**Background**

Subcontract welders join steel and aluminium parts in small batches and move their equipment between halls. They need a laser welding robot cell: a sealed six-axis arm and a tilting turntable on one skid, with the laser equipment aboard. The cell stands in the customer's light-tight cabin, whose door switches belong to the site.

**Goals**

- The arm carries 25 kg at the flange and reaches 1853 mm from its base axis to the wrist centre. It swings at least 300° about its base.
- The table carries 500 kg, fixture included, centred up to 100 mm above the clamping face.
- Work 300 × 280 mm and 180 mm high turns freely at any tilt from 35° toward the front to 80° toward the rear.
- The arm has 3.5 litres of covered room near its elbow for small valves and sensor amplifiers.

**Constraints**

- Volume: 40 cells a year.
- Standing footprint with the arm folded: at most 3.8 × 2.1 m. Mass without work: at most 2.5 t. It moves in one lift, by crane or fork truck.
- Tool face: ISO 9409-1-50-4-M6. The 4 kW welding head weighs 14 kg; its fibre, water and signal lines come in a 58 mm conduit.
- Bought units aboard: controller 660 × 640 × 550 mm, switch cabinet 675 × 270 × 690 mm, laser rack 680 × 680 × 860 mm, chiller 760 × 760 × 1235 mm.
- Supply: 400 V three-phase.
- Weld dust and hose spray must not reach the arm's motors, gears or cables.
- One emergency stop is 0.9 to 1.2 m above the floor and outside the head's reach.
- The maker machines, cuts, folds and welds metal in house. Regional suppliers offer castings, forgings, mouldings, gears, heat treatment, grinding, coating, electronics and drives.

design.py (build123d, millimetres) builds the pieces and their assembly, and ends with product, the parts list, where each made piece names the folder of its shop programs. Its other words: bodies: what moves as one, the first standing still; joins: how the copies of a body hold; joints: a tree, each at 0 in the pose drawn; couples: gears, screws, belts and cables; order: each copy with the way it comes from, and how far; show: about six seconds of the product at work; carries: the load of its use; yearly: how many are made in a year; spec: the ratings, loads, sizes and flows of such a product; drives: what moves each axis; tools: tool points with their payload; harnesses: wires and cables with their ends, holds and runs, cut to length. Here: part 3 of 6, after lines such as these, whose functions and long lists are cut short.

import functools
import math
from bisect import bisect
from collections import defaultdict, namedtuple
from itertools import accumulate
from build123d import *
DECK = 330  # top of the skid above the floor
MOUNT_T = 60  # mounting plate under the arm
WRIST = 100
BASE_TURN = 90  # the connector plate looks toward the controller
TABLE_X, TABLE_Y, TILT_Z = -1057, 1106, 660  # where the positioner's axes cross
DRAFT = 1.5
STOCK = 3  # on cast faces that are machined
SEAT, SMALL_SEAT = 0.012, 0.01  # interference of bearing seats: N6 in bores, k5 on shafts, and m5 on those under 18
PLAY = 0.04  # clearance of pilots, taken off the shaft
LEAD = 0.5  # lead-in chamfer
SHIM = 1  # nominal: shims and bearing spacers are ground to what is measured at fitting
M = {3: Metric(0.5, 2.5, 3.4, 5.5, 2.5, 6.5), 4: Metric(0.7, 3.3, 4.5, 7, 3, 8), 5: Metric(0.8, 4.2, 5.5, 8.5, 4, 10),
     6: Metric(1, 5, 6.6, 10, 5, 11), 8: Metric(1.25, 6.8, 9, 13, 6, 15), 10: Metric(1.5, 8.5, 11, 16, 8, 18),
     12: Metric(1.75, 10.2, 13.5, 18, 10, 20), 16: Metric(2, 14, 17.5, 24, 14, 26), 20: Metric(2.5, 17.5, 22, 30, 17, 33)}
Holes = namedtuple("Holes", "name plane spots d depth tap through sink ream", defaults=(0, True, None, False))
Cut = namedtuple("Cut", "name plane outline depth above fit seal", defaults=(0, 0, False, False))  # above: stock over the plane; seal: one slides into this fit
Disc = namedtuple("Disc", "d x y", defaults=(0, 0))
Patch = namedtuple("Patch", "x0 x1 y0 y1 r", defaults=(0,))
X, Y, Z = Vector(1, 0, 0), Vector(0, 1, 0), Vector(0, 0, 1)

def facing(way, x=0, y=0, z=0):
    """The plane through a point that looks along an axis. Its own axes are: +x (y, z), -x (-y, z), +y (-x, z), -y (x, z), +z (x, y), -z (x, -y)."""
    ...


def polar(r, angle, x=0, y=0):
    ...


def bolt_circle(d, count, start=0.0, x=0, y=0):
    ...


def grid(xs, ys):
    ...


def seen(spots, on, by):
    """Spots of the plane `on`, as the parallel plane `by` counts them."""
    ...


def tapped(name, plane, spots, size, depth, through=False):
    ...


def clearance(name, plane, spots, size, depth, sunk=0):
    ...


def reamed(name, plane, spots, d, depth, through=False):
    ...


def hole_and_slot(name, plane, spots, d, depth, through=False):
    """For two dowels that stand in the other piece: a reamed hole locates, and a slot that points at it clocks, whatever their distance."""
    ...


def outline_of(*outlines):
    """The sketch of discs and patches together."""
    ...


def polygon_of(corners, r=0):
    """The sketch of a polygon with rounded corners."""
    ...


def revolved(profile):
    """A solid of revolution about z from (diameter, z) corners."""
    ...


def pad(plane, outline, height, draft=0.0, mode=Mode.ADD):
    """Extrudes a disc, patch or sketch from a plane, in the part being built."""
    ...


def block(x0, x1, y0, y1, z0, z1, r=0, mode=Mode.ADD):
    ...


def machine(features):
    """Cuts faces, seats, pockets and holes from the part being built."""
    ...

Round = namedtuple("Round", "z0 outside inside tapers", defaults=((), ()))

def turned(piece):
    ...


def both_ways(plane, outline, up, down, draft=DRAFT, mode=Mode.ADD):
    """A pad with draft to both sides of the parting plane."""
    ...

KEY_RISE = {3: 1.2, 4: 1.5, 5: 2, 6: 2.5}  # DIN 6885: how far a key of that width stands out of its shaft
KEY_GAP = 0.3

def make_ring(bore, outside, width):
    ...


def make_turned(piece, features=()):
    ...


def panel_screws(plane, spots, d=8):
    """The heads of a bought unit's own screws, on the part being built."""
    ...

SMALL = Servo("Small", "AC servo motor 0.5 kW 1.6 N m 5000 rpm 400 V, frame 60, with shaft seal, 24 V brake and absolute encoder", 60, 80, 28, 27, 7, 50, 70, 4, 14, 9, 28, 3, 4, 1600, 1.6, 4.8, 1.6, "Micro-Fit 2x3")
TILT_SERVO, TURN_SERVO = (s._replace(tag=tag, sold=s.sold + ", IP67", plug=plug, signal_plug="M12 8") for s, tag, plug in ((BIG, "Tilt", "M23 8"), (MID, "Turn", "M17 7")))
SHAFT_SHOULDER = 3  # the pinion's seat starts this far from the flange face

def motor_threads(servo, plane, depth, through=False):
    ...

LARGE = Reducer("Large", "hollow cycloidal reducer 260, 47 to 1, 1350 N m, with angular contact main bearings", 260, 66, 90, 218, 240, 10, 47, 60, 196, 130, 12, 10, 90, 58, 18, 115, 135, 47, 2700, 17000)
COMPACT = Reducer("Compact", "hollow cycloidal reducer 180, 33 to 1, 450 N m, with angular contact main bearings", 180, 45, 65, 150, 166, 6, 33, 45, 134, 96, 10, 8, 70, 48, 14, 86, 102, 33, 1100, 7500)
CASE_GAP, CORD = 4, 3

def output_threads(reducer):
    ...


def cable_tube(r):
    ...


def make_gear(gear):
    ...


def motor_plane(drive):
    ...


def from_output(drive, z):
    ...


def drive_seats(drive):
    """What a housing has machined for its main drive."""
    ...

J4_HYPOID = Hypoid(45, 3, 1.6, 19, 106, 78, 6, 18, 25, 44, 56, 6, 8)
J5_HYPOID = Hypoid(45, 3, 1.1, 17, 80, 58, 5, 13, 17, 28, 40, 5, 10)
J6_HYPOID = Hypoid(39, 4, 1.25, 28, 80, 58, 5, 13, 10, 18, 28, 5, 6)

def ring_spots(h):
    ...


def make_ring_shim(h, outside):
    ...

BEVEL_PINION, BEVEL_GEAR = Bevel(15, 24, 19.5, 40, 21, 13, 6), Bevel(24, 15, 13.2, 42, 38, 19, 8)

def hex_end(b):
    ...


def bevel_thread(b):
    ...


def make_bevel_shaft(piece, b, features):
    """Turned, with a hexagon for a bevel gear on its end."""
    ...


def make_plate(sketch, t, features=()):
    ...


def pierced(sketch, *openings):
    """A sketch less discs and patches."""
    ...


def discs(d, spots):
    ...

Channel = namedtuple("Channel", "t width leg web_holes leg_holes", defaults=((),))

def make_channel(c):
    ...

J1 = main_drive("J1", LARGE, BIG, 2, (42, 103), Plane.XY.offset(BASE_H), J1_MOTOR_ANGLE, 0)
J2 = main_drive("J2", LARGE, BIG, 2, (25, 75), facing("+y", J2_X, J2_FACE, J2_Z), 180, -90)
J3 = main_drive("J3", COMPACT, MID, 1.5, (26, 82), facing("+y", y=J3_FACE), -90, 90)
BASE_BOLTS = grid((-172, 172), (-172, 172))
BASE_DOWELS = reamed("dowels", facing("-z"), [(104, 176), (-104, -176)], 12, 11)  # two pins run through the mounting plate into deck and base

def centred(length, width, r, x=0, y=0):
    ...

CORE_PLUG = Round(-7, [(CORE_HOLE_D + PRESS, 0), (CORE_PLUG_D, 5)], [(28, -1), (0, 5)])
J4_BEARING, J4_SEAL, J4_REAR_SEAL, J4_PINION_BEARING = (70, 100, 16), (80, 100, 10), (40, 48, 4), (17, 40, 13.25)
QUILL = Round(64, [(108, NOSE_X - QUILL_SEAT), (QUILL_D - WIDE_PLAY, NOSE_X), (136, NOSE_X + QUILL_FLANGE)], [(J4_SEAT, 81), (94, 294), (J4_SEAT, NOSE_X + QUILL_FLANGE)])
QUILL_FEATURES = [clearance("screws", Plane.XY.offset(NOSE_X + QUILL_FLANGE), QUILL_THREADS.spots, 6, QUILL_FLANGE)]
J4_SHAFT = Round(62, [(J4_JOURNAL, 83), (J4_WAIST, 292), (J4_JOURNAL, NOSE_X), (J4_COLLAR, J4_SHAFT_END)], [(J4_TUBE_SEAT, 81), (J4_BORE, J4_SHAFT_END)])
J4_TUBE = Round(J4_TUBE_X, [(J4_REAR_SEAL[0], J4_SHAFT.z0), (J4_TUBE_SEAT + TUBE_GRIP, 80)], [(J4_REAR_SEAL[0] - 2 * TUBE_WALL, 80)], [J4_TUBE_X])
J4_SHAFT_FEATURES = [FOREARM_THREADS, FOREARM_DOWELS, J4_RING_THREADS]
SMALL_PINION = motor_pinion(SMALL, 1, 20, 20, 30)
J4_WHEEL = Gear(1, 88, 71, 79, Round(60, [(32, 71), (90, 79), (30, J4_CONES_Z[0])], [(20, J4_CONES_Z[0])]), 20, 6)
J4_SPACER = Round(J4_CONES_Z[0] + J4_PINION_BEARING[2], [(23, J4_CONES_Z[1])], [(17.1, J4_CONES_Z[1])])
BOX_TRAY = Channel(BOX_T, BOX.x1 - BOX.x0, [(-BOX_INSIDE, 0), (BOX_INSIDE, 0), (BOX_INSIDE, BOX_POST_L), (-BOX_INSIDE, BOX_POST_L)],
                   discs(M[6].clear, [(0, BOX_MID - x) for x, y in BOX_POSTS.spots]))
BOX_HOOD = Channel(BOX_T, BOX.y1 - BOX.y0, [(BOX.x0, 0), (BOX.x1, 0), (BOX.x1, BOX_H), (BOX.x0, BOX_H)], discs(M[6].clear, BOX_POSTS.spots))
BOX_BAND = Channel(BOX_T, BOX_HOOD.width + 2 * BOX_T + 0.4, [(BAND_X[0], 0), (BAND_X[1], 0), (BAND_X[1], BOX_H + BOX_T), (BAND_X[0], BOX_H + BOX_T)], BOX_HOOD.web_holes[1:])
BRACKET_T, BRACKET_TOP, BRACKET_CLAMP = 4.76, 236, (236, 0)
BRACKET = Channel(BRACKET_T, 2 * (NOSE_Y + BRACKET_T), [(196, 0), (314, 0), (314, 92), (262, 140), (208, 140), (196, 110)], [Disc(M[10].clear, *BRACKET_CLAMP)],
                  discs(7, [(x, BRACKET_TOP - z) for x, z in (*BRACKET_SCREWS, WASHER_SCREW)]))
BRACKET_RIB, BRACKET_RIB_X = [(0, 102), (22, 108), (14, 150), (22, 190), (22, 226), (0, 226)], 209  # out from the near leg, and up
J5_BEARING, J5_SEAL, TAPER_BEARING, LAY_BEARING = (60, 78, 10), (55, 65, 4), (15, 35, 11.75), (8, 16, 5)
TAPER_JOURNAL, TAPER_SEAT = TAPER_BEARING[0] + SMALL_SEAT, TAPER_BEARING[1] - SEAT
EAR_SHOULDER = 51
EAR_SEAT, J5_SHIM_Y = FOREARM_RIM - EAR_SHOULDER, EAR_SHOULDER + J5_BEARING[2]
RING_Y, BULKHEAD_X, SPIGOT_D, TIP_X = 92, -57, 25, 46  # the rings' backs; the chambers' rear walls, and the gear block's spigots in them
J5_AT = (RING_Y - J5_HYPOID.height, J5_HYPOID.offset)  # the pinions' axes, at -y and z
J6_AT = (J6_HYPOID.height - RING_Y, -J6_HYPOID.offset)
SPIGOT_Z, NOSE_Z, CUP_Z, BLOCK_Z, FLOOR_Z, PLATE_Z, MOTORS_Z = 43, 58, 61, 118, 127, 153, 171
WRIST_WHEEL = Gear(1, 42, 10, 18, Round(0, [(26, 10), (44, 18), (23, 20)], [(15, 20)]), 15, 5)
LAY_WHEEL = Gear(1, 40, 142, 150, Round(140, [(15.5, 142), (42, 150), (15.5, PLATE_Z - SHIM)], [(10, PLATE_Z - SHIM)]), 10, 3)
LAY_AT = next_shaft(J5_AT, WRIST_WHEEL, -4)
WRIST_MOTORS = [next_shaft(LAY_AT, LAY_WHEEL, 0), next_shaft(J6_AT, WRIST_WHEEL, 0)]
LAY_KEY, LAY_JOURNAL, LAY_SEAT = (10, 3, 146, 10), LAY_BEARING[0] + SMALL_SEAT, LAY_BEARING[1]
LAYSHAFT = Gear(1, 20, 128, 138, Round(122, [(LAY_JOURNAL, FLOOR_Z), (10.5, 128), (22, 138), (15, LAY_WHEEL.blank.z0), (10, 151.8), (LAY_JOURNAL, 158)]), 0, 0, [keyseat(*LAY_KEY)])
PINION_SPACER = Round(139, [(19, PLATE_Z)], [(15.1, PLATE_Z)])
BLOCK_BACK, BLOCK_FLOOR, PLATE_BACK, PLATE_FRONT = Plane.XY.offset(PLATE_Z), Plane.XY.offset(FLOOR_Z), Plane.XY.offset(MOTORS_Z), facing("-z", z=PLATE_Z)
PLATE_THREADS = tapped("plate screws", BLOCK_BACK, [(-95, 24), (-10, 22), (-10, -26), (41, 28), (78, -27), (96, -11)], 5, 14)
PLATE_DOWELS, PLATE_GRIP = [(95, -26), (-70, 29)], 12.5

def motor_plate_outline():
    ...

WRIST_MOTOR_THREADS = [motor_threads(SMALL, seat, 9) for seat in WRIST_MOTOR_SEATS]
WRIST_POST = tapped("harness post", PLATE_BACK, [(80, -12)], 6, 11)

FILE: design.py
MOTOR_PLATE_FEATURES = [
    *(Cut("pinion way", PLATE_BACK, Disc(23, *at), MOTORS_Z - PLATE_Z) for at in WRIST_MOTORS),
    *(Cut("motor pilot", PLATE_BACK, Disc(SMALL.pilot, *at), 3, fit=True) for at in WRIST_MOTORS), *WRIST_MOTOR_THREADS, WRIST_POST,
    clearance("screws", PLATE_BACK, PLATE_THREADS.spots, 5, MOTORS_Z - PLATE_Z, MOTORS_Z - PLATE_Z - PLATE_GRIP),
    Cut("layshaft bearing seat", PLATE_FRONT, Disc(LAY_SEAT, LAY_AT[0], -LAY_AT[1]), 5, fit=True), Cut("relief", PLATE_FRONT.offset(-5), Disc(13.5, LAY_AT[0], -LAY_AT[1]), 1),
    *(Cut("rear bearing seat", PLATE_FRONT, Disc(TAPER_SEAT, x, -y), TAPER_BEARING[2] + SHIM, fit=True) for x, y in (J5_AT, J6_AT)),
    *hole_and_slot("dowel", PLATE_FRONT, seen(PLATE_DOWELS, BLOCK_BACK, PLATE_FRONT), 4, 7)]


def make_motor_plate():
    with BuildPart() as part:
        pad(BLOCK_BACK, motor_plate_outline(), MOTORS_Z - PLATE_Z)
        machine(MOTOR_PLATE_FEATURES)
    return part.part


# ---------------------------------------------------------------- wrist
# The hubs and the cross shaft count z outward along J5; the body and the J6 pieces along J6, with x along J5. Their insides
WRIST_HALF, WRIST_D, WRIST_FRONT, J6_D, WRIST_BORE, HUB_SEAT = 45, 104, 48, 90, 66, 41
WRIST_BACK, WRIST_FLOOR, WRIST_TAPER, HUB_PILOT = -44, -27, 28, 53
WRIST_HEEL = math.sqrt((WRIST_D / 2) ** 2 - WRIST_BACK ** 2)
WRIST_SIDES = [facing("+x", WRIST_HALF), facing("-x", -WRIST_HALF)]  # near, far
HUB_THREADS = [tapped("hub screws", side.offset(HUB_SEAT - WRIST_HALF), spots, size, 20, True)
               for side, spots, size in zip(WRIST_SIDES, (bolt_circle(46, 12, 15), ring_spots(J5_HYPOID)), (4, J5_HYPOID.screw))]
WRIST_FILLER = tapped("oil filler", facing("-z", z=WRIST_BACK), [(0, 0)], 10, WRIST_FLOOR - WRIST_BACK, True)
J6_THREADS = tapped("housing screws", Plane.XY.offset(WRIST_FRONT), bolt_circle(78, 8, 22.5), 4, 11)
WRIST_FEATURES = [J6_THREADS, *(Cut("flat", side, Patch(-35, 35, -35, 55), above=8) for side in WRIST_SIDES),
                  *(Cut("hub pilot", side, Disc(HUB_PILOT), WRIST_HALF - HUB_SEAT, fit=True) for side in WRIST_SIDES), *HUB_THREADS,
                  Cut("way for the bevel pinion", HUB_THREADS[0].plane, Disc(38.5), 15), Cut("oil way", HUB_THREADS[1].plane, Disc(20), 11)]


def wrist_blank():
    r = WRIST_D / 2
    with BuildPart() as part:
        with BuildSketch(Plane.XZ):
            with BuildLine():
                heel = (WRIST_HEEL, WRIST_BACK)
                Polyline(heel, (0, WRIST_BACK), (0, WRIST_FLOOR), (WRIST_BORE / 2, WRIST_FLOOR), (WRIST_BORE / 2, WRIST_FRONT - LEAD), (WRIST_BORE / 2 + LEAD, WRIST_FRONT),
                         (J6_D / 2 - LEAD, WRIST_FRONT), (r, WRIST_TAPER), (r, 0))
                ThreePointArc((r, 0), polar(r, -30), heel)
            make_face()
        revolve(axis=Axis.Z)
    return part.part


def make_wrist_body():
    with BuildPart() as part:
        add(wrist_blank())
        machine([*WRIST_FEATURES, WRIST_FILLER])
    return part.part


HUB_JOURNAL, HUB_END, RING_SEAT = J5_BEARING[0] + SEAT, 68, RING_Y - J5_HYPOID.web - SHIM
# Pilot, hardened seal track and journal each step up, so that the track passes clear through the bearing, and a taper lifts the lip onto it.
HUB_COLLAR = 65  # a shim under each collar preloads J5's bearings
HUB_STEPS = [(HUB_PILOT - PLAY, WRIST_HALF), (J5_SEAL[0], EAR_SHOULDER), (HUB_JOURNAL, J5_SHIM_Y + SHIM), (HUB_COLLAR, HUB_END)]
DRIVE_HUB = Round(HUB_SEAT, [*HUB_STEPS, (50, RING_SEAT), (J5_HYPOID.bore - PLAY, RING_Y - 1)], [(20, RING_Y - 1)], [WRIST_HALF])
DRIVE_HUB_FEATURES = [clearance("screws", Plane.XY.offset(RING_SEAT), HUB_THREADS[1].spots, J5_HYPOID.screw, RING_SEAT - HUB_SEAT)]
# The cross shaft runs in two tapered roller bearings, back to back. J6's peak of 70 N m puts 7.2 kN on the inner one.
CROSS_CONES_Z = (HUB_SEAT + TAPER_BEARING[2], HUB_END - TAPER_BEARING[2])
HOLLOW_HUB = Round(HUB_SEAT, HUB_STEPS, [(TAPER_SEAT, CROSS_CONES_Z[0]), (29, CROSS_CONES_Z[1]), (TAPER_SEAT, HUB_END)], [WRIST_HALF])
HOLLOW_HUB_FEATURES = [clearance("screws", Plane.XY.offset(HUB_END), HUB_THREADS[0].spots, 4, HUB_END - HUB_SEAT)]
CROSS_SHAFT = Round(BEVEL_PINION.front + 0.5, [(14.8, hex_end(BEVEL_PINION)), (TAPER_JOURNAL, HUB_END), (21, RING_SEAT - 7), (37, RING_SEAT), (J6_HYPOID.bore - PLAY, RING_Y - 1)])
J6_RING_THREADS = tapped("ring screws", Plane.XY.offset(RING_SEAT), ring_spots(J6_HYPOID), J6_HYPOID.screw, 7, True)
CROSS_SHAFT_FEATURES = [J6_RING_THREADS, bevel_thread(BEVEL_PINION)]
CROSS_SPACER = Round(CROSS_CONES_Z[0], [(20, CROSS_CONES_Z[1])], [(15.1, CROSS_CONES_Z[1])])
J6_BEARING, J6_SEAL, J6_BEARING_Z = (40, 65, 10), (48, 62, 6), 65

J6_JOURNAL, J6_SEAT = J6_BEARING[0] + SEAT, J6_BEARING[1] - SEAT
GEAR_BEARING, GEAR_BEARING_Z = (30, 55, 13), BEVEL_GEAR.back + SHIM  # takes the bevel gear's tooth force
GEAR_JOURNAL, GEAR_SEAT = GEAR_BEARING[0] + SEAT, GEAR_BEARING[1] - SEAT
# The retainer stands off the housing, so that its screws clamp the crossed roller bearing's outer ring. An O-ring, squeezed by a fifth, seals the gap.
J6_FACE, J6_GAP, RETAINER_RING, RETAINER_GROOVE = 78.5, 0.3, (65, 2), (70.6, 1.3)
J6_HOUSING = Round(GEAR_BEARING_Z, [(WRIST_BORE - PLAY, WRIST_FRONT), (J6_D, J6_FACE)],
                   [(GEAR_SEAT, 58), (58, J6_BEARING_Z), (J6_SEAT, J6_FACE - RETAINER_GROOVE[1]), (RETAINER_GROOVE[0], J6_FACE)])
J6_HOUSING_FEATURES = [clearance("screws", Plane.XY.offset(J6_FACE), J6_THREADS.spots, 4, J6_FACE - WRIST_FRONT)]
J6_RETAINER = Round(J6_BEARING_Z + J6_BEARING[2], [(J6_SEAT - PLAY, J6_FACE + J6_GAP), (J6_D, 94)], [(58, 77.5), (62, 83.5), (65, 94)])
J6_RETAINER_FEATURES = [clearance("screws", Plane.XY.offset(94), J6_THREADS.spots, 4, 94 - J6_FACE, 5)]
J6_SLEEVE = Round(GEAR_BEARING_Z + GEAR_BEARING[2], [(38, 60), (47, J6_BEARING_Z)], [(GEAR_BEARING[0] + 0.1, J6_BEARING_Z)])
# The tool face follows ISO 9409-1-50-4-M6.
FLANGE_D, FLANGE_PILOT, FLANGE_CIRCLE = 63, 31.5, 50
FLANGE = Round(BEVEL_GEAR.front + 0.5, [(21.6, hex_end(BEVEL_GEAR)), (GEAR_JOURNAL, 65.5), (J6_JOURNAL, 75), (J6_SEAL[0], 84), (FLANGE_D, WRIST)], [(0, WRIST - 6), (FLANGE_PILOT, WRIST)])
FLANGE_THREADS = tapped("tool screws", Plane.XY.offset(WRIST), bolt_circle(FLANGE_CIRCLE, 4, 45), 6, 10)
FLANGE_DOWEL = reamed("tool dowel", Plane.XY.offset(WRIST), [(0, FLANGE_CIRCLE / 2)], 6, 6)
FLANGE_FEATURES = [FLANGE_THREADS, FLANGE_DOWEL, bevel_thread(BEVEL_GEAR)]

# ---------------------------------------------------------------- laser head
# Adapter and head count z out of the flange, with y up and x toward the front of the cell.
ADAPTER, ADAPTER_T, ADAPTER_PILOT_H = Patch(-62, 62, -98, 64, 6), 38, 4
HEAD_THREADS = tapped("head screws", facing("-z", z=ADAPTER_T), grid((-50, 50), (-52, 86)), 6, 14, True)
HEAD_DOWELS = reamed("head dowels", HEAD_THREADS.plane, [(-50, -30), (50, 64)], 6, 9)  # they stand in the head
ADAPTER_FEATURES = [*hole_and_slot("head dowel", Plane.XY.offset(ADAPTER_T), seen(HEAD_DOWELS.spots, HEAD_DOWELS.plane, Plane.XY), HEAD_DOWELS.d, 8),
                    clearance("flange screws", Plane.XY.offset(ADAPTER_T), FLANGE_THREADS.spots, 6, ADAPTER_T, 21),
                    Cut("pocket", Plane.XY.offset(ADAPTER_T), Patch(-38, 38, -88, -34, 10), 28),
                    clearance("head screws", facing("-z"), HEAD_THREADS.spots, 6, ADAPTER_T, 24),
                    reamed("dowel", facing("-z"), [(0, -FLANGE_CIRCLE / 2)], 6, 7)]
HEAD_CLAMP = tapped("conduit clamp", facing("+x", 70, 112, 180), [(0, 0)], 10, 16, True)
FIBRE_PORT, SIGNAL_PORT, WATER_PORTS = (0, 246, 108), (32, 212, 82), [(20, 196, 52), (20, 214, 163)]


def make_head_adapter():
    with BuildPart() as part:
        pad(Plane.XY, ADAPTER, ADAPTER_T)
        pad(Plane.XY, Disc(FLANGE_PILOT - PLAY), -ADAPTER_PILOT_H)
        machine(ADAPTER_FEATURES)
    return part.part


def make_laser_head():
    """Zoom optics, with the collimator's mirror block and the pyrometer on top; the beam leaves downward."""
    with BuildPart() as part:
        block(-75, 75, -212, 62, ADAPTER_T, 172)
        chamfer(part.edges().filter_by(Axis.Y), 4)
        block(-62, 62, 62, 104, 44, 160, 3)
        block(-46, 46, 104, 200, 62, 152, 14)
        block(40, 70, 86, 128, 150, 196, 4)  # lug for the conduit clamp
        add(facing("+x", 46, 164, 124).location * turned(Round(0, [(70, 46), (52, 92), (30, 128)])))
        for d, (x, y, z) in ((38, FIBRE_PORT), *((16, port) for port in (*WATER_PORTS, SIGNAL_PORT))):
            pad(facing("+y", x, 100, z), Disc(d), y - 100)
        add(facing("-y", 0, -212, 105).location * make_ring(64, 84, 4))  # cover glass holder
        panel_screws(facing("+x", 75), [(-9, 48)], 6)
        machine([HEAD_THREADS, HEAD_CLAMP, HEAD_DOWELS])
    return part.part


CONDUIT_D, CLAMP_STUD = 58, 14


def make_conduit_clamp(middle, dip):
    """A rubber-lined band round x, dipped by an angle, on a stem whose M10 stud points to -z."""
    band = Pos(*middle) * Rot(0, dip, 0)
    heel = (band * Pos(0, 0, -CONDUIT_D / 2 - 9)).position
    with BuildPart() as part:
        add(band * facing("+x", -10).location * make_ring(CONDUIT_D, CONDUIT_D + 7, 20))
        for side in (1, -1):
            add(band * Pos(0, side * (CONDUIT_D / 2 + 8), -9) * make_ring(0, 13, 18))
        pad(Plane.XY, Disc(10), -CLAMP_STUD)
        with BuildSketch():
            RegularPolygon(8.5, 6, major_radius=False)
        extrude(amount=16)
        stem = heel - Vector(0, 0, 10)
        pad(Plane((0, 0, 10), z_dir=stem), Disc(14), stem.length)
        pad(Plane(band).offset(-CONDUIT_D / 2 - 17), Disc(17), 15.5)
    return part.part


# ---------------------------------------------------------------- skid and side platform
SKID_X, SKID_Y, MODULE, SKID_DEPTH = -700, -486, 1340, 1800  # front left corner; two modules long
DECK_T, WEB_T = 15.88, 9.53
WEB_H, ARCH_H, FOOT_L, ARCH_RUN = DECK - DECK_T, 170, 220, 105
RIB_L = SKID_DEPTH - 2 * WEB_T
RIBS_X = [0, MODULE - WEB_T / 2, 2 * MODULE - WEB_T]
JOISTS_X = [470, 920, 2100]  # joists and cables keep clear of the two fork passages
MOUNT_HALF, MOUNT_SCREWS = 194, grid((-112, 112), (-112, 112))
MOUNT_DOWELS = [polar(math.hypot(x, y), BASE_TURN + math.degrees(math.atan2(-y, x))) for x, y in BASE_DOWELS.spots]
CONTROLLER_DUCT, HOSE_DUCT = Patch(44, 146, 760, 900, 20), Patch(1100, 1170, -40, 122, 20)
CONTROLLER, RACK, CHILLER = Patch(-88, 570, 665, 1305), Patch(844, 1520, 635, 1310), Patch(1182, 1932, -368, 382)
# The cabinets are bolted down from under the deck
CONTROLLER_FEET, RACK_FEET, CHILLER_FEET = (tapped("feet", facing("-z"), grid((c.x0 + inset, c.x1 - inset), (-c.y0 - 50, 50 - c.y1)), 12, 22, True)
                                            for c, inset in ((CONTROLLER, 110), (RACK, 50), (CHILLER, 50)))
RACK_DUCT, CHILLER_DUCT = Patch(1000, 1200, 800, 900, 20), Disc(50, 1215, 250)
DESK_AT, DESK_DUCT = (1860, 1090), Patch(1890, 1960, 1130, 1170, 19)  # the operator's desk stands at the far corner, behind the chiller


def arch(x0, x1):
    return [(x0 + FOOT_L, 0), (x0 + FOOT_L + ARCH_RUN, ARCH_H), (x1 - FOOT_L - ARCH_RUN, ARCH_H), (x1 - FOOT_L, 0)]


def web_openings(x0, x1):
    """Fork window, lifting keyholes and coupling holes of one module's side."""
    mid = (x0 + x1) / 2
    small = grid((x0 + 85, x0 + 250, mid - 140, mid + 140, x1 - 250, x1 - 85), (218, 296)) + grid((x0 + 85, x0 + 250, x1 - 250, x1 - 85), (108,))
    keyholes = [o for x in (x0 + 168, x1 - 168) for o in (Disc(38, x, 268), Patch(x - 11, x + 11, 236, 268, 10))]
    return [Patch(mid - 65, mid + 65, 218, 300, 12), *keyholes, *discs(13, small)]


def make_skid_side():
    outline = polygon_of([(0, 0), *arch(0, MODULE), *arch(MODULE, 2 * MODULE), (2 * MODULE, 0), (2 * MODULE, WEB_H), (0, WEB_H)])
    windows = [Patch(x - 64, x + 64, 76, 163, 16) for x in (0, MODULE, 2 * MODULE)]
    return make_plate(pierced(outline, *web_openings(0, MODULE), *web_openings(MODULE, 2 * MODULE), *windows), WEB_T)


def make_skid_rib():
    return make_plate(pierced(polygon_of([(0, 0), *arch(0, RIB_L), (RIB_L, 0), (RIB_L, WEB_H), (0, WEB_H)]), *web_openings(0, RIB_L)), WEB_T)


def make_skid_joist():
    return make_plate(pierced(outline_of(Patch(0, RIB_L, ARCH_H, WEB_H)), web_openings(0, RIB_L)[0]), WEB_T)


DECK_THREADS = tapped("mounting plate screws", Plane.XY.offset(DECK_T), MOUNT_SCREWS, 16, DECK_T, True)
DECK_EARTH = tapped("earth screws", DECK_THREADS.plane, [(126, 330), (200, 610)], 6, DECK_T, True)
DECK_DOWELS = reamed("dowels", DECK_THREADS.plane, MOUNT_DOWELS, BASE_DOWELS.d, DECK_T, True)
DUCT_PLATE, DUCT_PLATE_T, HOSE_WAYS = Patch(1088, 1178, -66, 148, 8), 3.04, [Disc(44, 1136, 94), Disc(44, 1136, 26), Disc(32, 1119, -20)]
DUCT_THREADS = tapped("duct plate screws", DECK_THREADS.plane, grid((1133,), (-54, 136)), 6, DECK_T, True)


def foot_holes(*feet):
    return [Disc(M[f.tap].clear, x, -y) for f in feet for x, y in f.spots]


def arm_deck_flat():
    return pierced(outline_of(Patch(SKID_X, SKID_X + MODULE - 1, SKID_Y, SKID_Y + SKID_DEPTH)), CONTROLLER_DUCT, *foot_holes(CONTROLLER_FEET))


def make_arm_deck():
    return make_plate(arm_deck_flat(), DECK_T, [DECK_THREADS, DECK_EARTH, DECK_DOWELS])


def cabinet_deck_flat():
    return pierced(outline_of(Patch(SKID_X + MODULE + 1, SKID_X + 2 * MODULE, SKID_Y, SKID_Y + SKID_DEPTH)), HOSE_DUCT, RACK_DUCT, CHILLER_DUCT, DESK_DUCT, *foot_holes(RACK_FEET, CHILLER_FEET))


def make_cabinet_deck():
    return make_plate(cabinet_deck_flat(), DECK_T, [DUCT_THREADS])


def make_duct_plate():
    return make_plate(pierced(outline_of(DUCT_PLATE), *HOSE_WAYS, *discs(M[6].clear, DUCT_THREADS.spots)), DUCT_PLATE_T)


MOUNT = Patch(-MOUNT_HALF, MOUNT_HALF, -MOUNT_HALF, MOUNT_HALF, 14)
MOUNT_THREADS = tapped("base screws", Plane.XY.offset(MOUNT_T), BASE_BOLTS, 16, MOUNT_T, True)
MOUNT_FEATURES = [clearance("deck screws", Plane.XY.offset(MOUNT_T), MOUNT_SCREWS, 16, MOUNT_T, 17), MOUNT_THREADS, reamed("dowels", MOUNT_THREADS.plane, MOUNT_DOWELS, BASE_DOWELS.d, MOUNT_T, True)]


def make_mounting_plate():
    return make_plate(outline_of(MOUNT), MOUNT_T, MOUNT_FEATURES)


PLATFORM = Patch(-1362, SKID_X - 1, 432, SKID_Y + SKID_DEPTH)
PLATFORM_PITCH, BEAM_LOW = 112, 190
FRAME = Patch(-248, 287, -320, PLATFORM.y1 - TABLE_Y)  # the positioner's frame, about its axes
FRAME_SCREWS = grid((-142, 194), (-168, 168))
PLATFORM_GRID = grid([TABLE_X - 254 + PLATFORM_PITCH * k for k in range(6)], [TABLE_Y - 616 + PLATFORM_PITCH * k for k in range(8)])
PLATFORM_THREADS = tapped("grid", Plane.XY.offset(DECK_T), PLATFORM_GRID, 12, DECK_T, True)
JUNCTION_DUCT = Disc(48, -86, -280)  # under the positioner's junction box
FEET = [(-1312, 580), (-1312, 1200)]
TOE = Patch(PLATFORM.x0 + 4, -1256, PLATFORM.y0 + 4, PLATFORM.y1 - 4)
TOE_THREADS = tapped("levelling feet", Plane.XY.offset(DECK_T), FEET, 20, DECK_T, True)
FOOT_PAD_T = 9.53


def platform_top_flat():
    return pierced(outline_of(PLATFORM), Disc(JUNCTION_DUCT.d, TABLE_X + JUNCTION_DUCT.x, TABLE_Y + JUNCTION_DUCT.y))


def make_platform_top():
    return make_plate(platform_top_flat(), DECK_T, [PLATFORM_THREADS])


def make_platform_beam():
    return make_plate(pierced(outline_of(Patch(TOE.x0, SKID_X, BEAM_LOW, WEB_H)), *discs(13, grid((-1225, -780), (225, 280)))), WEB_T)


def make_platform_end():
    return make_plate(outline_of(Patch(TOE.y0 + WEB_T, TOE.y1 - WEB_T, BEAM_LOW, WEB_H)), WEB_T)


def make_platform_toe():
    return make_plate(outline_of(TOE), DECK_T, [TOE_THREADS])


def make_foot_pad():
    return make_plate(outline_of(Patch(-62, 62, -62, 62, 4)), FOOT_PAD_T)


def make_levelling_foot():
    with BuildPart() as part:
        add(revolved([(0, 0), (56, 0), (56, 6), (30, 20), (20, 20), (20, 220), (0, 220)]))
        with BuildSketch(Plane.XY.offset(20)):
            RegularPolygon(13, 6, major_radius=False)
        extrude(amount=14)
    return part.part


# ---------------------------------------------------------------- positioner
FRAME_FLOOR = DECK - TILT_Z
LEFT_CHEEK_T, CHEEK_T, CHEEK_TOP, CHEEK_FLAT, APRON_TOP = 12.7, 19.05, 128, 80, -14
CHEEK_LOW, CHEEK_FRONT, CHEEK_REAR = FRAME_FLOOR + DECK_T, FRAME.y0 + WEB_T, FRAME.y1 - WEB_T
CHEEK_REAR_TOP = CHEEK_TOP + (CHEEK_TOP - APRON_TOP) * (CHEEK_REAR - CHEEK_FLAT) / (CHEEK_FRONT + CHEEK_FLAT)  # both shoulders slope alike
SWING_R = 250  # the rear apron is cut out round the tilted table's axis, where fixture and work turn, and is low at the left, where the gearhead swings
CHEEK_SKIM = 1  # the left cheek is faced for the gearhead before welding
GEARHEAD_X = FRAME.x0 + LEFT_CHEEK_T - CHEEK_SKIM
# 500 kg, centred 100 over the fixture, ask 1400 N m of the tilt drive at 90 degrees.
GEARHEAD_D, GEARHEAD_L, GEARHEAD_RATIO, WORK_HEIGHT = 220, 102, 171, 100
GEARHEAD_OUT, GEARHEAD_PILOTS, PILOT_L, TILT_MOTOR_AT = 160, (90, 50), 3, (0, -177, 60)  # the motor lies under the cradle
CRADLE_LEFT, CRADLE_RIGHT = GEARHEAD_X + GEARHEAD_L, FRAME.x1 - CHEEK_T - 22
TABLE_Z, TABLE_T, FIXTURE_T, CRADLE_LOW = 50, 70, 58, -24
TABLE_D = 340  # the largest that the lathe swings
TURN = J3._replace(servo=TURN_SERVO, plane=facing("-z", z=TABLE_Z), angle=0, spin=-90)
# The gearhead alone sets the tilt axis. At its other end a self-aligning bearing, good for 1.5 degrees, sits in a housing that floats 2 mm each way in the right cheek,
# and whose screws are tightened last. So nothing is bored after welding
TRUNNION_SCREWS, TILT_BEARING, HOUSING_FLOAT = bolt_circle(62, 6, 30), (40, 80, 23), 2
TILT_HOUSING_D, TILT_HOUSING_FLANGE, TILT_SEAT = 96, 12, TILT_BEARING[1] - SEAT
TILT_HOUSING = Round(-TILT_HOUSING_FLANGE, [(146, 0), (TILT_HOUSING_D, CHEEK_T)], [(TILT_SEAT, CHEEK_T)])
TILT_HOUSING_THREADS = tapped("housing screws", Plane.XY, bolt_circle(128, 6), 8, TILT_HOUSING_FLANGE, True)
RIGHT_CHEEK_SCREWS = Holes("housing screws", Plane.XY.offset(CHEEK_T), TILT_HOUSING_THREADS.spots, TILT_HOUSING_THREADS.tap + 2 * HOUSING_FLOAT, CHEEK_T)
LEFT_FACE = Plane.XY.offset(LEFT_CHEEK_T - CHEEK_SKIM)
LEFT_CHEEK_FEATURES = [Cut("gearhead face", LEFT_FACE, Disc(GEARHEAD_OUT + 6), above=CHEEK_SKIM), Cut("gearhead pilot", LEFT_FACE, Disc(GEARHEAD_PILOTS[0]), PILOT_L + 1, fit=True)]
LEFT_CHEEK_SCREWS = clearance("gearhead screws", LEFT_FACE, output_threads(LARGE).spots, LARGE.out_screw, LEFT_CHEEK_T)
CHEEK_TOOLING = Holes("tooling holes", LEFT_FACE.offset(CHEEK_SKIM), grid((-150, 150), (-270, -90)), M[8].core, LEFT_CHEEK_T)
APRON_SCREW = tapped("screw at the top edge", Plane.XY.offset(WEB_T), [(0, APRON_TOP - 12)], 8, WEB_T, True)
APRON_EARTH = tapped("earth studs", Plane.XY.offset(WEB_T), grid((150, 176), (CHEEK_LOW + 28,)), 6, WEB_T, True)
LOOP_POSTS_X = 228  # the harness's loop rolls beyond the reach of the fixture's corners
FRAME_POST = tapped("harness post", Plane.XY.offset(DECK_T), [(LOOP_POSTS_X, 60)], 6, DECK_T, True)
# The junction box stands out from the left cheek, close behind the apron and outside the fixture's swing.
JUNCTION, JUNCTION_L, JUNCTION_FOOT_T = Patch(-307, -253, -252, -178, 6), 220, 4
JUNCTION_FOOT = JUNCTION._replace(y0=JUNCTION.y0 - 20, y1=JUNCTION.y1 + 20)
JUNCTION_THREADS = tapped("junction box screws", CHEEK_TOOLING.plane, grid((JUNCTION.x0 + 11, JUNCTION.x1 - 11), (JUNCTION.y0 - 12, JUNCTION.y1 + 12)), 6, LEFT_CHEEK_T, True)


def frame_floor_flat():
    return pierced(outline_of(Patch(FRAME.x0, FRAME.x1, FRAME.y0 - 14, FRAME.y1)), JUNCTION_DUCT, *discs(M[12].clear, FRAME_SCREWS))


def make_frame_floor():
    return make_plate(frame_floor_flat(), DECK_T, [FRAME_POST])


def frame_apron_flat():
    return pierced(outline_of(Patch(FRAME.x0, FRAME.x1, CHEEK_LOW, APRON_TOP)), Patch(-84, 122, CHEEK_LOW + 12, -123, 30))


def make_frame_apron():
    return make_plate(frame_apron_flat(), WEB_T, [APRON_EARTH, APRON_SCREW])


def make_rear_apron():
    swing = [Disc(2 * SWING_R), Patch(0, SWING_R, 0, CHEEK_TOP), Patch(-SWING_R, 0, -SWING_R, CHEEK_TOP)]
    return make_plate(pierced(outline_of(Patch(FRAME.x0, FRAME.x1, CHEEK_LOW, CHEEK_REAR_TOP)), *swing), WEB_T)


def cheek_flat(*openings):
    outline = [(CHEEK_FRONT, CHEEK_LOW), (CHEEK_REAR, CHEEK_LOW), (CHEEK_REAR, CHEEK_REAR_TOP), (CHEEK_FLAT, CHEEK_TOP), (-CHEEK_FLAT, CHEEK_TOP), (CHEEK_FRONT, APRON_TOP)]
    return pierced(polygon_of(outline), *openings)


def left_cheek_flat():
    return cheek_flat(Disc(GEARHEAD_PILOTS[0] - 8))


def make_left_cheek():
    return make_plate(left_cheek_flat(), LEFT_CHEEK_T, [*LEFT_CHEEK_FEATURES, LEFT_CHEEK_SCREWS, CHEEK_TOOLING, JUNCTION_THREADS])


def right_cheek_flat():
    return cheek_flat(Disc(TILT_HOUSING_D + 2 * HOUSING_FLOAT))


def make_right_cheek():
    return make_plate(right_cheek_flat(), CHEEK_T, [RIGHT_CHEEK_SCREWS])


GEARHEAD_THREADS = tapped("gearhead screws", facing("-x", CRADLE_LEFT), [polar(97, 90 + side * angle) for side in (1, -1) for angle in range(78, 118, 13)], 12, 23)
TILT_MOTOR = Plane(TILT_MOTOR_AT)
TILT_MOTOR_THREADS = motor_threads(TILT_SERVO, TILT_MOTOR, 20, True)
GEARHEAD_GRIP = 50


def make_gearhead_case():
    """Cycloidal gearhead with an offset input: the output face is z = 0, the motor's flange looks to +z."""
    _, y, z = TILT_MOTOR_AT
    with BuildPart() as part:
        add(turned(Round(CASE_GAP, [(GEARHEAD_D, GEARHEAD_L), (GEARHEAD_PILOTS[1] - PLAY, GEARHEAD_L + PILOT_L)])))
        block(-66, 66, y - 66, -50, 2 * CASE_GAP, z, 28)
        pad(Plane.XY, Disc(GEARHEAD_OUT + 0.08), 40, mode=Mode.SUBTRACT)
        machine([Cut("pilot", TILT_MOTOR, Disc(TILT_SERVO.pilot), 3), Cut("input", TILT_MOTOR, Disc(32.08), 46), TILT_MOTOR_THREADS,
                 clearance("screws", facing("-z", z=CASE_GAP), [(x, -y) for x, y in GEARHEAD_THREADS.spots], GEARHEAD_THREADS.tap, GEARHEAD_L, GEARHEAD_L - CASE_GAP - GEARHEAD_GRIP)])
    return part.part


def make_gearhead_output():
    return make_turned(Round(-PILOT_L, [(GEARHEAD_PILOTS[0] - PLAY, 0), (GEARHEAD_OUT, 39.95)]), [output_threads(LARGE)])


def make_gearhead_input():
    """The hollow input pinion, keyed to the motor's shaft; z counts from the motor's flange."""
    s = TILT_SERVO
    with BuildPart() as part:
        add(turned(Round(SHAFT_SHOULDER, [(32, 45.9)], [(s.shaft, s.reach + 1), (0, 45.9)])))
        block(0, s.shaft / 2 + KEY_RISE[s.key] + KEY_GAP, -s.key / 2, s.key / 2, 0, s.reach + 1, mode=Mode.SUBTRACT)
    return part.part


TRUNNION_THREADS = tapped("trunnion screws", facing("+x", CRADLE_RIGHT), TRUNNION_SCREWS, 8, 14)
# A circlip holds the bearing's inner ring on the trunnion. Its outer ring is lightly pressed into a plain bore, as far as the frame's width asks.
TRUNNION_JOURNAL, TRUNNION_FLANGE, TILT_BEARING_X = TILT_BEARING[0] + SEAT, 8, CRADLE_RIGHT + 17
CIRCLIP_X, CIRCLIP_GROOVE = TILT_BEARING_X + TILT_BEARING[2], (37.5, 1.85)  # DIN 471, 40 x 1.75
TRUNNION = Round(CRADLE_RIGHT - 4, [(38 - PLAY, CRADLE_RIGHT), (77, CRADLE_RIGHT + TRUNNION_FLANGE), (47, TILT_BEARING_X), (TRUNNION_JOURNAL, CIRCLIP_X + 6)])
TRUNNION_FEATURES = [clearance("screws", facing("-z", z=CRADLE_RIGHT), TRUNNION_SCREWS, 8, TRUNNION_FLANGE)]
CRADLE_POST = tapped("harness posts", facing("-z", z=CRADLE_LOW), [(LOOP_POSTS_X - 4, -62), (150, -104), (30, -104)], 6, 12)
LUG_Y, LUG_TOP, RIM_TOP, CRADLE_WALL_TOP = 50, 116, 78, 34  # the lug that carries the trunnion, the rim's raised ends, and the wall at the gearhead
BRIDGE_THREADS = tapped("lug screws", facing("-y", y=4 - LUG_Y), grid((228,), (0, 48, 96)), 12, 21)
CRADLE_PLUGS = tapped("grease plugs", TURN.plane.offset(COMPACT.face), grid((-34,), (-34, 34)), 10, COMPACT.face - COMPACT.ceiling, True)
CRADLE_FEATURES = [
    Cut("reducer face", from_output(TURN, COMPACT.seat), Disc(COMPACT.d + 16), above=STOCK),
    Cut("motor face", motor_plane(TURN), Patch(-100, 100, -180, 64, 10), above=STOCK), *drive_seats(TURN), CRADLE_POST, CRADLE_PLUGS,
    Cut("gearhead face", GEARHEAD_THREADS.plane, Patch(-GEARHEAD_D / 2 - 1.5, GEARHEAD_D / 2 + 1.5, -110, 60, 10), above=6), GEARHEAD_THREADS,
    Cut("gearhead pilot", GEARHEAD_THREADS.plane, Disc(GEARHEAD_PILOTS[1]), PILOT_L + 1, fit=True),
    *(Cut("screw face", BRIDGE_THREADS.plane, Disc(27, *spot), above=5) for spot in BRIDGE_THREADS.spots), BRIDGE_THREADS,
    Cut("trunnion face", TRUNNION_THREADS.plane, Patch(-90, 90, -60, 135), above=6),
    Cut("trunnion pilot", TRUNNION_THREADS.plane, Disc(38), 5, fit=True), TRUNNION_THREADS]
GUARD_Y = 122


@functools.cache
def cradle_skin():
    """A round deck with a raised rim and a wall at each end, parted through the tilt axis."""
    with BuildSketch() as deck:
        Circle(204)
        split(bisect_by=Plane.YZ.offset(CRADLE_LEFT + 2))
    with BuildPart() as raised:
        add(revolved([(364, 0), (406, 0), (402, RIM_TOP), (372, RIM_TOP)]))
        ends = outline_of(Patch(150, 210, -112, -44), Patch(150, 210, 44, 112), Patch(CRADLE_LEFT + 3, -112, -180, -128), Patch(CRADLE_LEFT + 3, -112, 128, 180))
        pad(Plane.XY, ends, RIM_TOP, DRAFT, Mode.INTERSECT)
    with BuildPart() as part:
        both_ways(Plane.XY, deck.sketch, 22, -CRADLE_LOW)
        pad(facing("-z", z=22), Disc(380), 20, 8, Mode.SUBTRACT)
        add(raised.part)
        both_ways(Plane.XY, Disc(COMPACT.d + 10), TABLE_Z - COMPACT.seat + STOCK, COMPACT.face - TABLE_Z + STOCK)
        pad(facing("-z"), Patch(20, 136, -55, 55, 14), COMPACT.face - TABLE_Z + STOCK, DRAFT)
        pad(Plane(motor_plane(TURN).offset(STOCK).location * Rot(180, 0, 0)), Disc(68), 14, 4, Mode.SUBTRACT)
        both_ways(Plane.XY, Patch(CRADLE_LEFT - 5, CRADLE_LEFT + 33, -GEARHEAD_D / 2, GEARHEAD_D / 2, 6), CRADLE_WALL_TOP, 58)
        both_ways(Plane.XY, Patch(CRADLE_LEFT + 4, CRADLE_LEFT + 30, -GUARD_Y - 4, GUARD_Y + 4, 6), 30, 36)
        pad(facing("-z"), Patch(CRADLE_LEFT + 16, -50, -70, 70, 10), COMPACT.face - TABLE_Z + STOCK, DRAFT)
        for y in (-GUARD_Y, GUARD_Y):  # arms that shield the gearhead
            both_ways(Plane.XY, Patch(GEARHEAD_X + 8, CRADLE_LEFT + 24, y - 8, y + 8, 6), 18, 38)
        both_ways(Plane.XY, Patch(211, CRADLE_RIGHT + 5, -LUG_Y, LUG_Y, 6), LUG_TOP, 42)
        both_ways(Plane.XY, Patch(176, CRADLE_RIGHT - 4, 6 - LUG_Y, 84, 6), 14, -CRADLE_LOW)
    return part.part


def make_cradle():
    with BuildPart() as part:
        add(cradle_skin())
        machine(CRADLE_FEATURES)
    return part.part


TABLE_WEB = 16
TABLE = Round(0, [(260, GEARHEAD_D / 2 + 2 - TABLE_Z), (TABLE_D, TABLE_T)], [(COMPACT.pilot, TABLE_WEB), (190, TABLE_T)])  # stepped to pass over the gearhead
TABLE_THREADS = tapped("fixture screws", Plane.XY.offset(TABLE_T), bolt_circle(226, 4), 12, 22)
TABLE_DOWELS = reamed("fixture dowels", TABLE_THREADS.plane, bolt_circle(226, 2, 45), 10, 12)
TABLE_FEATURES = [TABLE_DOWELS, clearance("output screws", facing("-z"), output_threads(COMPACT).spots, COMPACT.out_screw, TABLE_WEB), TABLE_THREADS]
# Fixture and rail swing within 304 of where the axes cross; aprons, floor and junction box stay 7 or more clear of them.
# Work as wide as the fixture and 200 high turns freely from 40 degrees forward to 90 back. The controller's zones are set for the work in hand.
FIXTURE, RAIL, RAIL_H = Patch(-172, 172, -158, 158, 5), Patch(-172, 172, 104, 146, 5), 27
RAIL_THREADS = tapped("rail screws", Plane.XY.offset(FIXTURE_T), grid((-60, 60), (125,)), 10, 18)
FIXTURE_FEATURES = [clearance("screws", Plane.XY.offset(FIXTURE_T), TABLE_THREADS.spots, 12, FIXTURE_T, 20),
                    tapped("clamp threads", Plane.XY.offset(FIXTURE_T), grid((-148, 148), (-138, 46)), 12, FIXTURE_T, True),
                    Cut("groove", Plane.XY.offset(FIXTURE_T), Patch(-195, 195, 66, 96, 10), 10), RAIL_THREADS]
FIXTURE_DOWELS = hole_and_slot("dowel", facing("-z"), seen(TABLE_DOWELS.spots, Plane.XY, facing("-z")), TABLE_DOWELS.d, 13)
RAIL_FEATURES = [clearance("screws", Plane.XY.offset(RAIL_H), RAIL_THREADS.spots, 10, RAIL_H, 12), Cut("notch", Plane.XY.offset(RAIL_H), Patch(-10, 10, 130, 160, 8), 12)]


def make_junction_box():
    with BuildPart() as part:
        pad(Plane.XY, JUNCTION, JUNCTION_L)
        fillet(part.edges().group_by(Axis.Z)[-1], 5)
        pad(Plane.XY, JUNCTION_FOOT, JUNCTION_FOOT_T)
        machine([clearance("screws", Plane.XY.offset(JUNCTION_FOOT_T), JUNCTION_THREADS.spots, 6, JUNCTION_FOOT_T)])
    return part.part


# ---------------------------------------------------------------- bought cabinets, standing on z = 0
CONTROLLER_H, FEET_H, RACK_H, CHILLER_H = 550, 70, 860, 1234
CABINET, CABINET_H = Patch(-85, 590, 1035, CONTROLLER.y1), 692
# Two straps down their backs tie the switch cabinet to the controller
STRAP, STRAP_T, STRAPS_X, STRAP_HOLES = Patch(-20, 20, -140, 140, 6), 4.76, (60, 440), (30, 120)
CONTROLLER_STRAPS, CABINET_STRAPS = (tapped("strap screws", facing("+y", y=CONTROLLER.y1, z=z), [(-x, side * up) for x, up in grid(STRAPS_X, STRAP_HOLES)], 8, 14, True)
                                     for z, side in ((CONTROLLER_H, -1), (0, 1)))
GUARD_POST = tapped("harness post", facing("+y", 530, CONTROLLER.y1, 230), [(0, 0)], 6, 12, True)
GRILLE_PITCH, GRILLE_HOLE, GRILLE_TOP = 41, 32, 1042
VENTS, VENT_PITCH = 39, 16  # slanted slots along the rack's lid and plinth
HOSE_PORTS = [(-287, 264), (-287, 160)]
RACK_OUTLET, RACK_WELL = facing("-x", RACK.x0, 900, 84), 120


def make_controller():
    c = CONTROLLER
    with BuildPart() as part:
        pad(Plane.XY.offset(FEET_H), c, CONTROLLER_H - FEET_H)
        louvres = [Patch(x, x + 104, z, z + 12) for x in (c.x1 - 124, c.x1 - 244) for z in range(FEET_H + 150, CONTROLLER_H - 20, 22)]
        pad(facing("-y", y=c.y0), outline_of(*louvres), -12, mode=Mode.SUBTRACT)
        pad(CONTROLLER_FEET.plane, outline_of(*discs(60, CONTROLLER_FEET.spots)), -FEET_H)
        machine([CONTROLLER_FEET, CONTROLLER_STRAPS, GUARD_POST])
        for x, y in ((c.x0 - 56, c.y0 + 285), (c.x1 - 24, c.y0 + 8)):  # lifting lugs
            lug = outline_of(Patch(-26, 26, -10, 52, 8), Patch(0, max(26, c.x0 - x + 10), -10, 16))
            pad(facing("-y", x, y, CONTROLLER_H), pierced(lug, Disc(26, 0, 28)), 6)
    return part.part


STOP_BUTTON = facing("-y", 60, CONTROLLER.y0, 450)


def make_stop_button():
    """Mushroom head 40, as it stands out of the door."""
    return revolved([(0, 0), (30, 0), (30, 18), (40, 20), (40, 28), (32, 33), (0, 34)])


# The desk's stop button is 1090 above the floor and 2310 from J1; the head reaches 2200. The pendant, with a third, goes to the monitor or the table
DESK, DESK_T, DESK_H = Patch(-115, 115, -220, 220, 12), 4.76, 665
DESK_COLUMN = Channel(DESK_T, 140, [(0, 0), (DESK_H, 0), (DESK_H, 50), (0, 50)], [])
STATION, STATION_H, STATION_AT, STATION_FLOOR = centred(68, 68, 5), 53, (72, 176), 2.5
STATION_SCREWS = [(-20, -27), (20, 27)]
STATION_THREADS = tapped("stop station screws", Plane.XY.offset(DESK_T), [(STATION_AT[0] + u, STATION_AT[1] + v) for u, v in STATION_SCREWS], 4, DESK_T, True)
STATION_WAY = Disc(20, *STATION_AT)
PENDANT, PENDANT_T, PENDANT_AT, PENDANT_BUTTON = centred(190, 300, 30), 50, (0, -55), (60, 115)


def desk_flat():
    return pierced(outline_of(DESK), STATION_WAY)


def make_desk():
    return make_plate(desk_flat(), DESK_T, [STATION_THREADS])


def make_desk_column():
    return make_channel(DESK_COLUMN)


def make_stop_station():
    """Its cable comes in through the back."""
    with BuildPart() as part:
        pad(Plane.XY, STATION, STATION_H)
        fillet(part.edges().group_by(Axis.Z)[-1], 2)
        machine([clearance("screws", Plane.XY.offset(STATION_H), STATION_SCREWS, 4, STATION_H, STATION_H - STATION_FLOOR)])
    return part.part


def make_pendant():
    top = Plane.XY.offset(PENDANT_T)
    with BuildPart() as part:
        pad(Plane.XY, PENDANT, PENDANT_T)
        fillet(part.edges().group_by(Axis.Z)[-1], 8)
        pad(top, centred(140, 105, 3, 0, 35), -2, mode=Mode.SUBTRACT)  # screen
        pad(top, outline_of(*(centred(20, 16, 0, *key) for key in grid(range(-56, 57, 28), range(-112, -39, 24)))), 1)
    return part.part


def make_switch_cabinet():
    c = CABINET
    with BuildPart() as part:
        pad(Plane.XY, c._replace(r=4), CABINET_H)
        pad(facing("-x", c.x0, c.y0 + 90, CABINET_H - 85), Patch(-24, 24, -24, 24, 4), 8)  # main switch
        pad(facing("+x", c.x1, c.y0, CABINET_H), Patch(12, 230, -195, -85, 4), 18)  # flap over the breakers
        pad(facing("-y", c.x1, c.y0), Patch(-22, -19, 0, CABINET_H), -3, mode=Mode.SUBTRACT)  # seam of the door
        machine([CABINET_STRAPS])
    return part.part


def make_cabinet_strap():
    return make_plate(pierced(outline_of(STRAP), *(Disc(M[8].clear, 0, side * up) for side, up in grid((-1, 1), STRAP_HOLES))), STRAP_T)


MAINS_PLUG, MAINS_PLUG_L = Plane((0, 14, 34), X, (0, -0.94, 0.34)), 84


def make_mains_socket():
    """IEC 60309 wall coupler, angled downward; z points out of the wall, y up."""
    with BuildPart() as part:
        block(-42, 42, -48, 48, 0, 26, 6)
        pad(MAINS_PLUG, Disc(62), MAINS_PLUG_L)
        pad(MAINS_PLUG.offset(MAINS_PLUG_L), Disc(72), -10)
    return part.part


def make_laser_rack():
    c = RACK
    with BuildPart() as part:
        pad(Plane.XY, c._replace(r=5), RACK_H)
        front, side = facing("-y", y=c.y0), facing("-x", c.x0)
        for plane, x0, x1, z0, z1 in ((front, c.x0 + 70, c.x1 - 70, 166, 716), (front, c.x0 + 18, c.x1 - 18, 36, RACK_H - 34), (side, 20 - c.y1, -20 - c.y0, 36, RACK_H - 34)):
            pad(plane, pierced(outline_of(Patch(x0, x1, z0, z1)), Patch(x0 + 4, x1 - 4, z0 + 4, z1 - 4)), -4, mode=Mode.SUBTRACT)  # seams of door and panels
        vent = make_plate(polygon_of([(0, 0), (5, 0), (15, 18), (10, 18)]), 3)
        add([wall.location * Pos(left + VENT_PITCH * k, z, -3) * vent for wall, left in ((front, c.x0 + 28), (side, 28 - c.y1)) for k, z in grid(range(VENTS), (9, RACK_H - 26))], mode=Mode.SUBTRACT)
        panel_screws(front, [(c.x0 + 80, 728)], 6)
        pad(front, Disc(28, c.x0 + 120, 587), 5)
        pad(side, outline_of(*discs(28, [(-760, 596), (-1208, 596)])), 5)
        pad(RACK_OUTLET, centred(104, 88, 14), 8)  # gland for the conduit
        pad(RACK_OUTLET, Disc(76), 40)
        pad(RACK_OUTLET.offset(40), Disc(CONDUIT_D), -40 - RACK_WELL, mode=Mode.SUBTRACT)
        machine([RACK_FEET])
    return part.part


MONITOR_W, MONITOR_H, MONITOR_LOW, BEZEL, SCREEN_GAP = 424, 346, 14, 14, 1.5
SCREEN = Patch(BEZEL - MONITOR_W / 2, MONITOR_W / 2 - BEZEL, MONITOR_LOW + BEZEL + 4, MONITOR_LOW + MONITOR_H - BEZEL)


def make_monitor():
    with BuildPart() as part:
        pad(facing("-y"), Patch(-MONITOR_W / 2, MONITOR_W / 2, MONITOR_LOW, MONITOR_LOW + MONITOR_H, 4), -36)
        pad(facing("-y"), Patch(SCREEN.x0 - SCREEN_GAP, SCREEN.x1 + SCREEN_GAP, SCREEN.y0 - SCREEN_GAP, SCREEN.y1 + SCREEN_GAP), -5, mode=Mode.SUBTRACT)
        block(-36, 36, 36, 62, 10, 220, 6)
        block(-110, 110, -20, 150, 0, 10, 30)
    return part.part


def make_monitor_screen():
    with BuildPart() as part:
        pad(facing("-y", y=5), SCREEN, 3)
    return part.part


CONDENSER = Patch(CHILLER.x0 + 3, CHILLER.x1 - 80, CHILLER.y0 + 3, CHILLER.y1 - 60)
CONDENSER_Z = (440, GRILLE_TOP + 20)

def make_chiller():
    c = CHILLER

    def grille(wall, left, columns, rows):
        hole = Solid.make_box(GRILLE_HOLE, GRILLE_HOLE, 3)
        return [wall.location * Pos(left + GRILLE_PITCH * i, GRILLE_TOP - GRILLE_PITCH * k - GRILLE_HOLE, -3) * hole for i, k in grid(range(columns), range(rows))]

    with BuildPart() as part:
        pad(Plane.XY, c._replace(r=6), CHILLER_H - 30)
        block(c.x0 - 3, c.x1 + 3, c.y0 - 3, c.y1 + 3, CHILLER_H - 30, CHILLER_H, 8)
        block(*CONDENSER[:4], *CONDENSER_Z, mode=Mode.SUBTRACT)
        with Locations([Pos(x, y, CHILLER_H + 18) * Rot(90, 0, 0) for x, y in grid((c.x0 + 24, c.x1 - 24), (c.y0 + 24, c.y1 - 24))]):
            Torus(18, 4)  # lifting eyes
        pad(facing("-x", c.x0, -142, 408), Patch(-18, 18, -14, 14, 3), 4)  # signal socket
        side = facing("-x", c.x0)
        pad(side, outline_of(*discs(44, [(218, 374), (283, 338), (161, 72), (67, 120)])), 1.5)  # blanked ports
        pad(side, Disc(26, 142, 360), 14)  # gland
        pad(side, outline_of(Patch(-372, -234, 1060, 1133), Patch(-44, 24, 160, 205)), 1)  # rating plates
        panel_screws(side, [(-323, 1160), (-233, 1160), (283, 1160), (-8, 1052), (-8, 455), (290, 1019)])
        pad(side, Patch(-c.y0 - 34, -c.y0 - 31, 0, CHILLER_H - 30), -1.5, mode=Mode.SUBTRACT)  # seam of the front panel
        machine([CHILLER_FEET])
        add(grille(facing("-x", c.x0), -290, 14, 14) + grille(facing("-y", y=c.y0), c.x0 + 292, 8, 12), mode=Mode.SUBTRACT)
    return part.part


def make_chiller_condenser():
    with BuildPart() as part:
        block(*CONDENSER[:4], *CONDENSER_Z)
    return part.part


ELBOW_OUT, ELBOW_ARM = 46, 44


def make_hose_elbow():
    """Out of the chiller's wall along z, then along x."""
    with BuildPart() as part:
        with BuildSketch():
            RegularPolygon(19, 6, major_radius=False)
        extrude(amount=14)
        pad(Plane.XY, Disc(32), ELBOW_OUT + 18)
        fillet(part.edges().sort_by(Axis.Z)[-1], 8)
        pad(facing("+x", z=ELBOW_OUT), Disc(28), ELBOW_ARM)
    return part.part


def goggle_lenses():
    with BuildSketch() as sketch:
        with Locations((-44, 44), (44, 44)):
            Ellipse(34, 26)
    return sketch.sketch


def make_goggles():
    with BuildPart() as part:
        pad(facing("-y"), pierced(outline_of(Patch(-90, 90, 0, 84, 36)), Disc(40, 0, 2)), -60)
        pad(facing("-y"), goggle_lenses(), -4, mode=Mode.SUBTRACT)
        pad(facing("-y", y=10), goggle_lenses(), -50, mode=Mode.SUBTRACT)
    return part.part


def make_goggle_strap():
    with BuildPart() as part:
        pad(Plane.XY.offset(24), pierced(outline_of(Patch(-86, 86, 0, 190, 60)), Patch(-84, 84, 2, 188, 58)), 36)
        split(bisect_by=facing("+y", y=60))
    return part.part


def make_goggle_lens():
    with BuildPart() as part:
        with BuildSketch():
            Ellipse(34, 26)
        extrude(amount=3)
    return part.part


# ---------------------------------------------------------------- turned, hobbed and folded pieces, from their sizes above
def make_core_plug():
    return make_turned(CORE_PLUG)


def make_large_cable_tube():
    return make_turned(cable_tube(LARGE))


def make_compact_cable_tube():
    return make_turned(cable_tube(COMPACT))


def make_j4_quill():
    return make_turned(QUILL, QUILL_FEATURES)


def make_j4_shaft():
    return make_turned(J4_SHAFT, J4_SHAFT_FEATURES)


def make_j4_cable_tube():
    return make_turned(J4_TUBE)


def make_j4_spacer():
    return make_turned(J4_SPACER)


def make_j4_bearing_shim():
    return make_ring(J4_BEARING[0] + 0.2, 79, SHIM)


def make_j5_bearing_shim():
    return make_ring(J5_BEARING[0] + 0.2, HUB_COLLAR + 1, SHIM)


def make_j4_ring_shim():
    return make_ring_shim(J4_HYPOID, 69)


def make_j5_ring_shim():
    return make_ring_shim(J5_HYPOID, 50)


def make_j6_ring_shim():
    return make_ring_shim(J6_HYPOID, 38)


def make_layshaft_spacer():
    return make_ring(LAY_BEARING[0] + 0.2, 13, SHIM)


def make_pinion_spacer():
    return make_turned(PINION_SPACER)


def make_drive_hub():
    return make_turned(DRIVE_HUB, DRIVE_HUB_FEATURES)


def make_hollow_hub():
    return make_turned(HOLLOW_HUB, HOLLOW_HUB_FEATURES)


def make_cross_shaft():
    return make_bevel_shaft(CROSS_SHAFT, BEVEL_PINION, CROSS_SHAFT_FEATURES)


def make_cross_spacer():
    return make_turned(CROSS_SPACER)


def make_j6_housing():
    return make_turned(J6_HOUSING, J6_HOUSING_FEATURES)


def make_j6_retainer():
    return make_turned(J6_RETAINER, J6_RETAINER_FEATURES)


def make_j6_sleeve():
    return make_turned(J6_SLEEVE)


def make_flange():
    return make_bevel_shaft(FLANGE, BEVEL_GEAR, FLANGE_FEATURES)


def make_trunnion():
    with BuildPart() as part:
        add(turned(TRUNNION))
        add(Pos(0, 0, CIRCLIP_X) * make_ring(CIRCLIP_GROOVE[0], TILT_BEARING[1], CIRCLIP_GROOVE[1]), mode=Mode.SUBTRACT)
        machine(TRUNNION_FEATURES)
    return part.part


def make_table():
    return make_turned(TABLE, TABLE_FEATURES)


def make_j1_pinion():
    return make_gear(J1.pinion)


def make_j1_gear():
    return make_gear(J1.wheel)


def make_j2_pinion():
    return make_gear(J2.pinion)


def make_j2_gear():
    return make_gear(J2.wheel)


def make_j3_pinion():
    return make_gear(J3.pinion)


def make_j3_gear():
    return make_gear(J3.wheel)


def make_small_pinion():
    return make_gear(SMALL_PINION)


def make_j4_wheel():
    return make_gear(J4_WHEEL)


def make_wrist_wheel():
    return make_gear(WRIST_WHEEL)


def make_layshaft_wheel():
    return make_gear(LAY_WHEEL)


def make_layshaft():
    return make_gear(LAYSHAFT)


def make_box_tray():
    return make_channel(BOX_TRAY)


def make_box_hood():
    return make_channel(BOX_HOOD)


def make_box_band():
    return make_channel(BOX_BAND)


def make_bracket_rib():
    return make_plate(polygon_of(BRACKET_RIB), BRACKET_T)


def make_box_bracket():
    return make_channel(BRACKET)
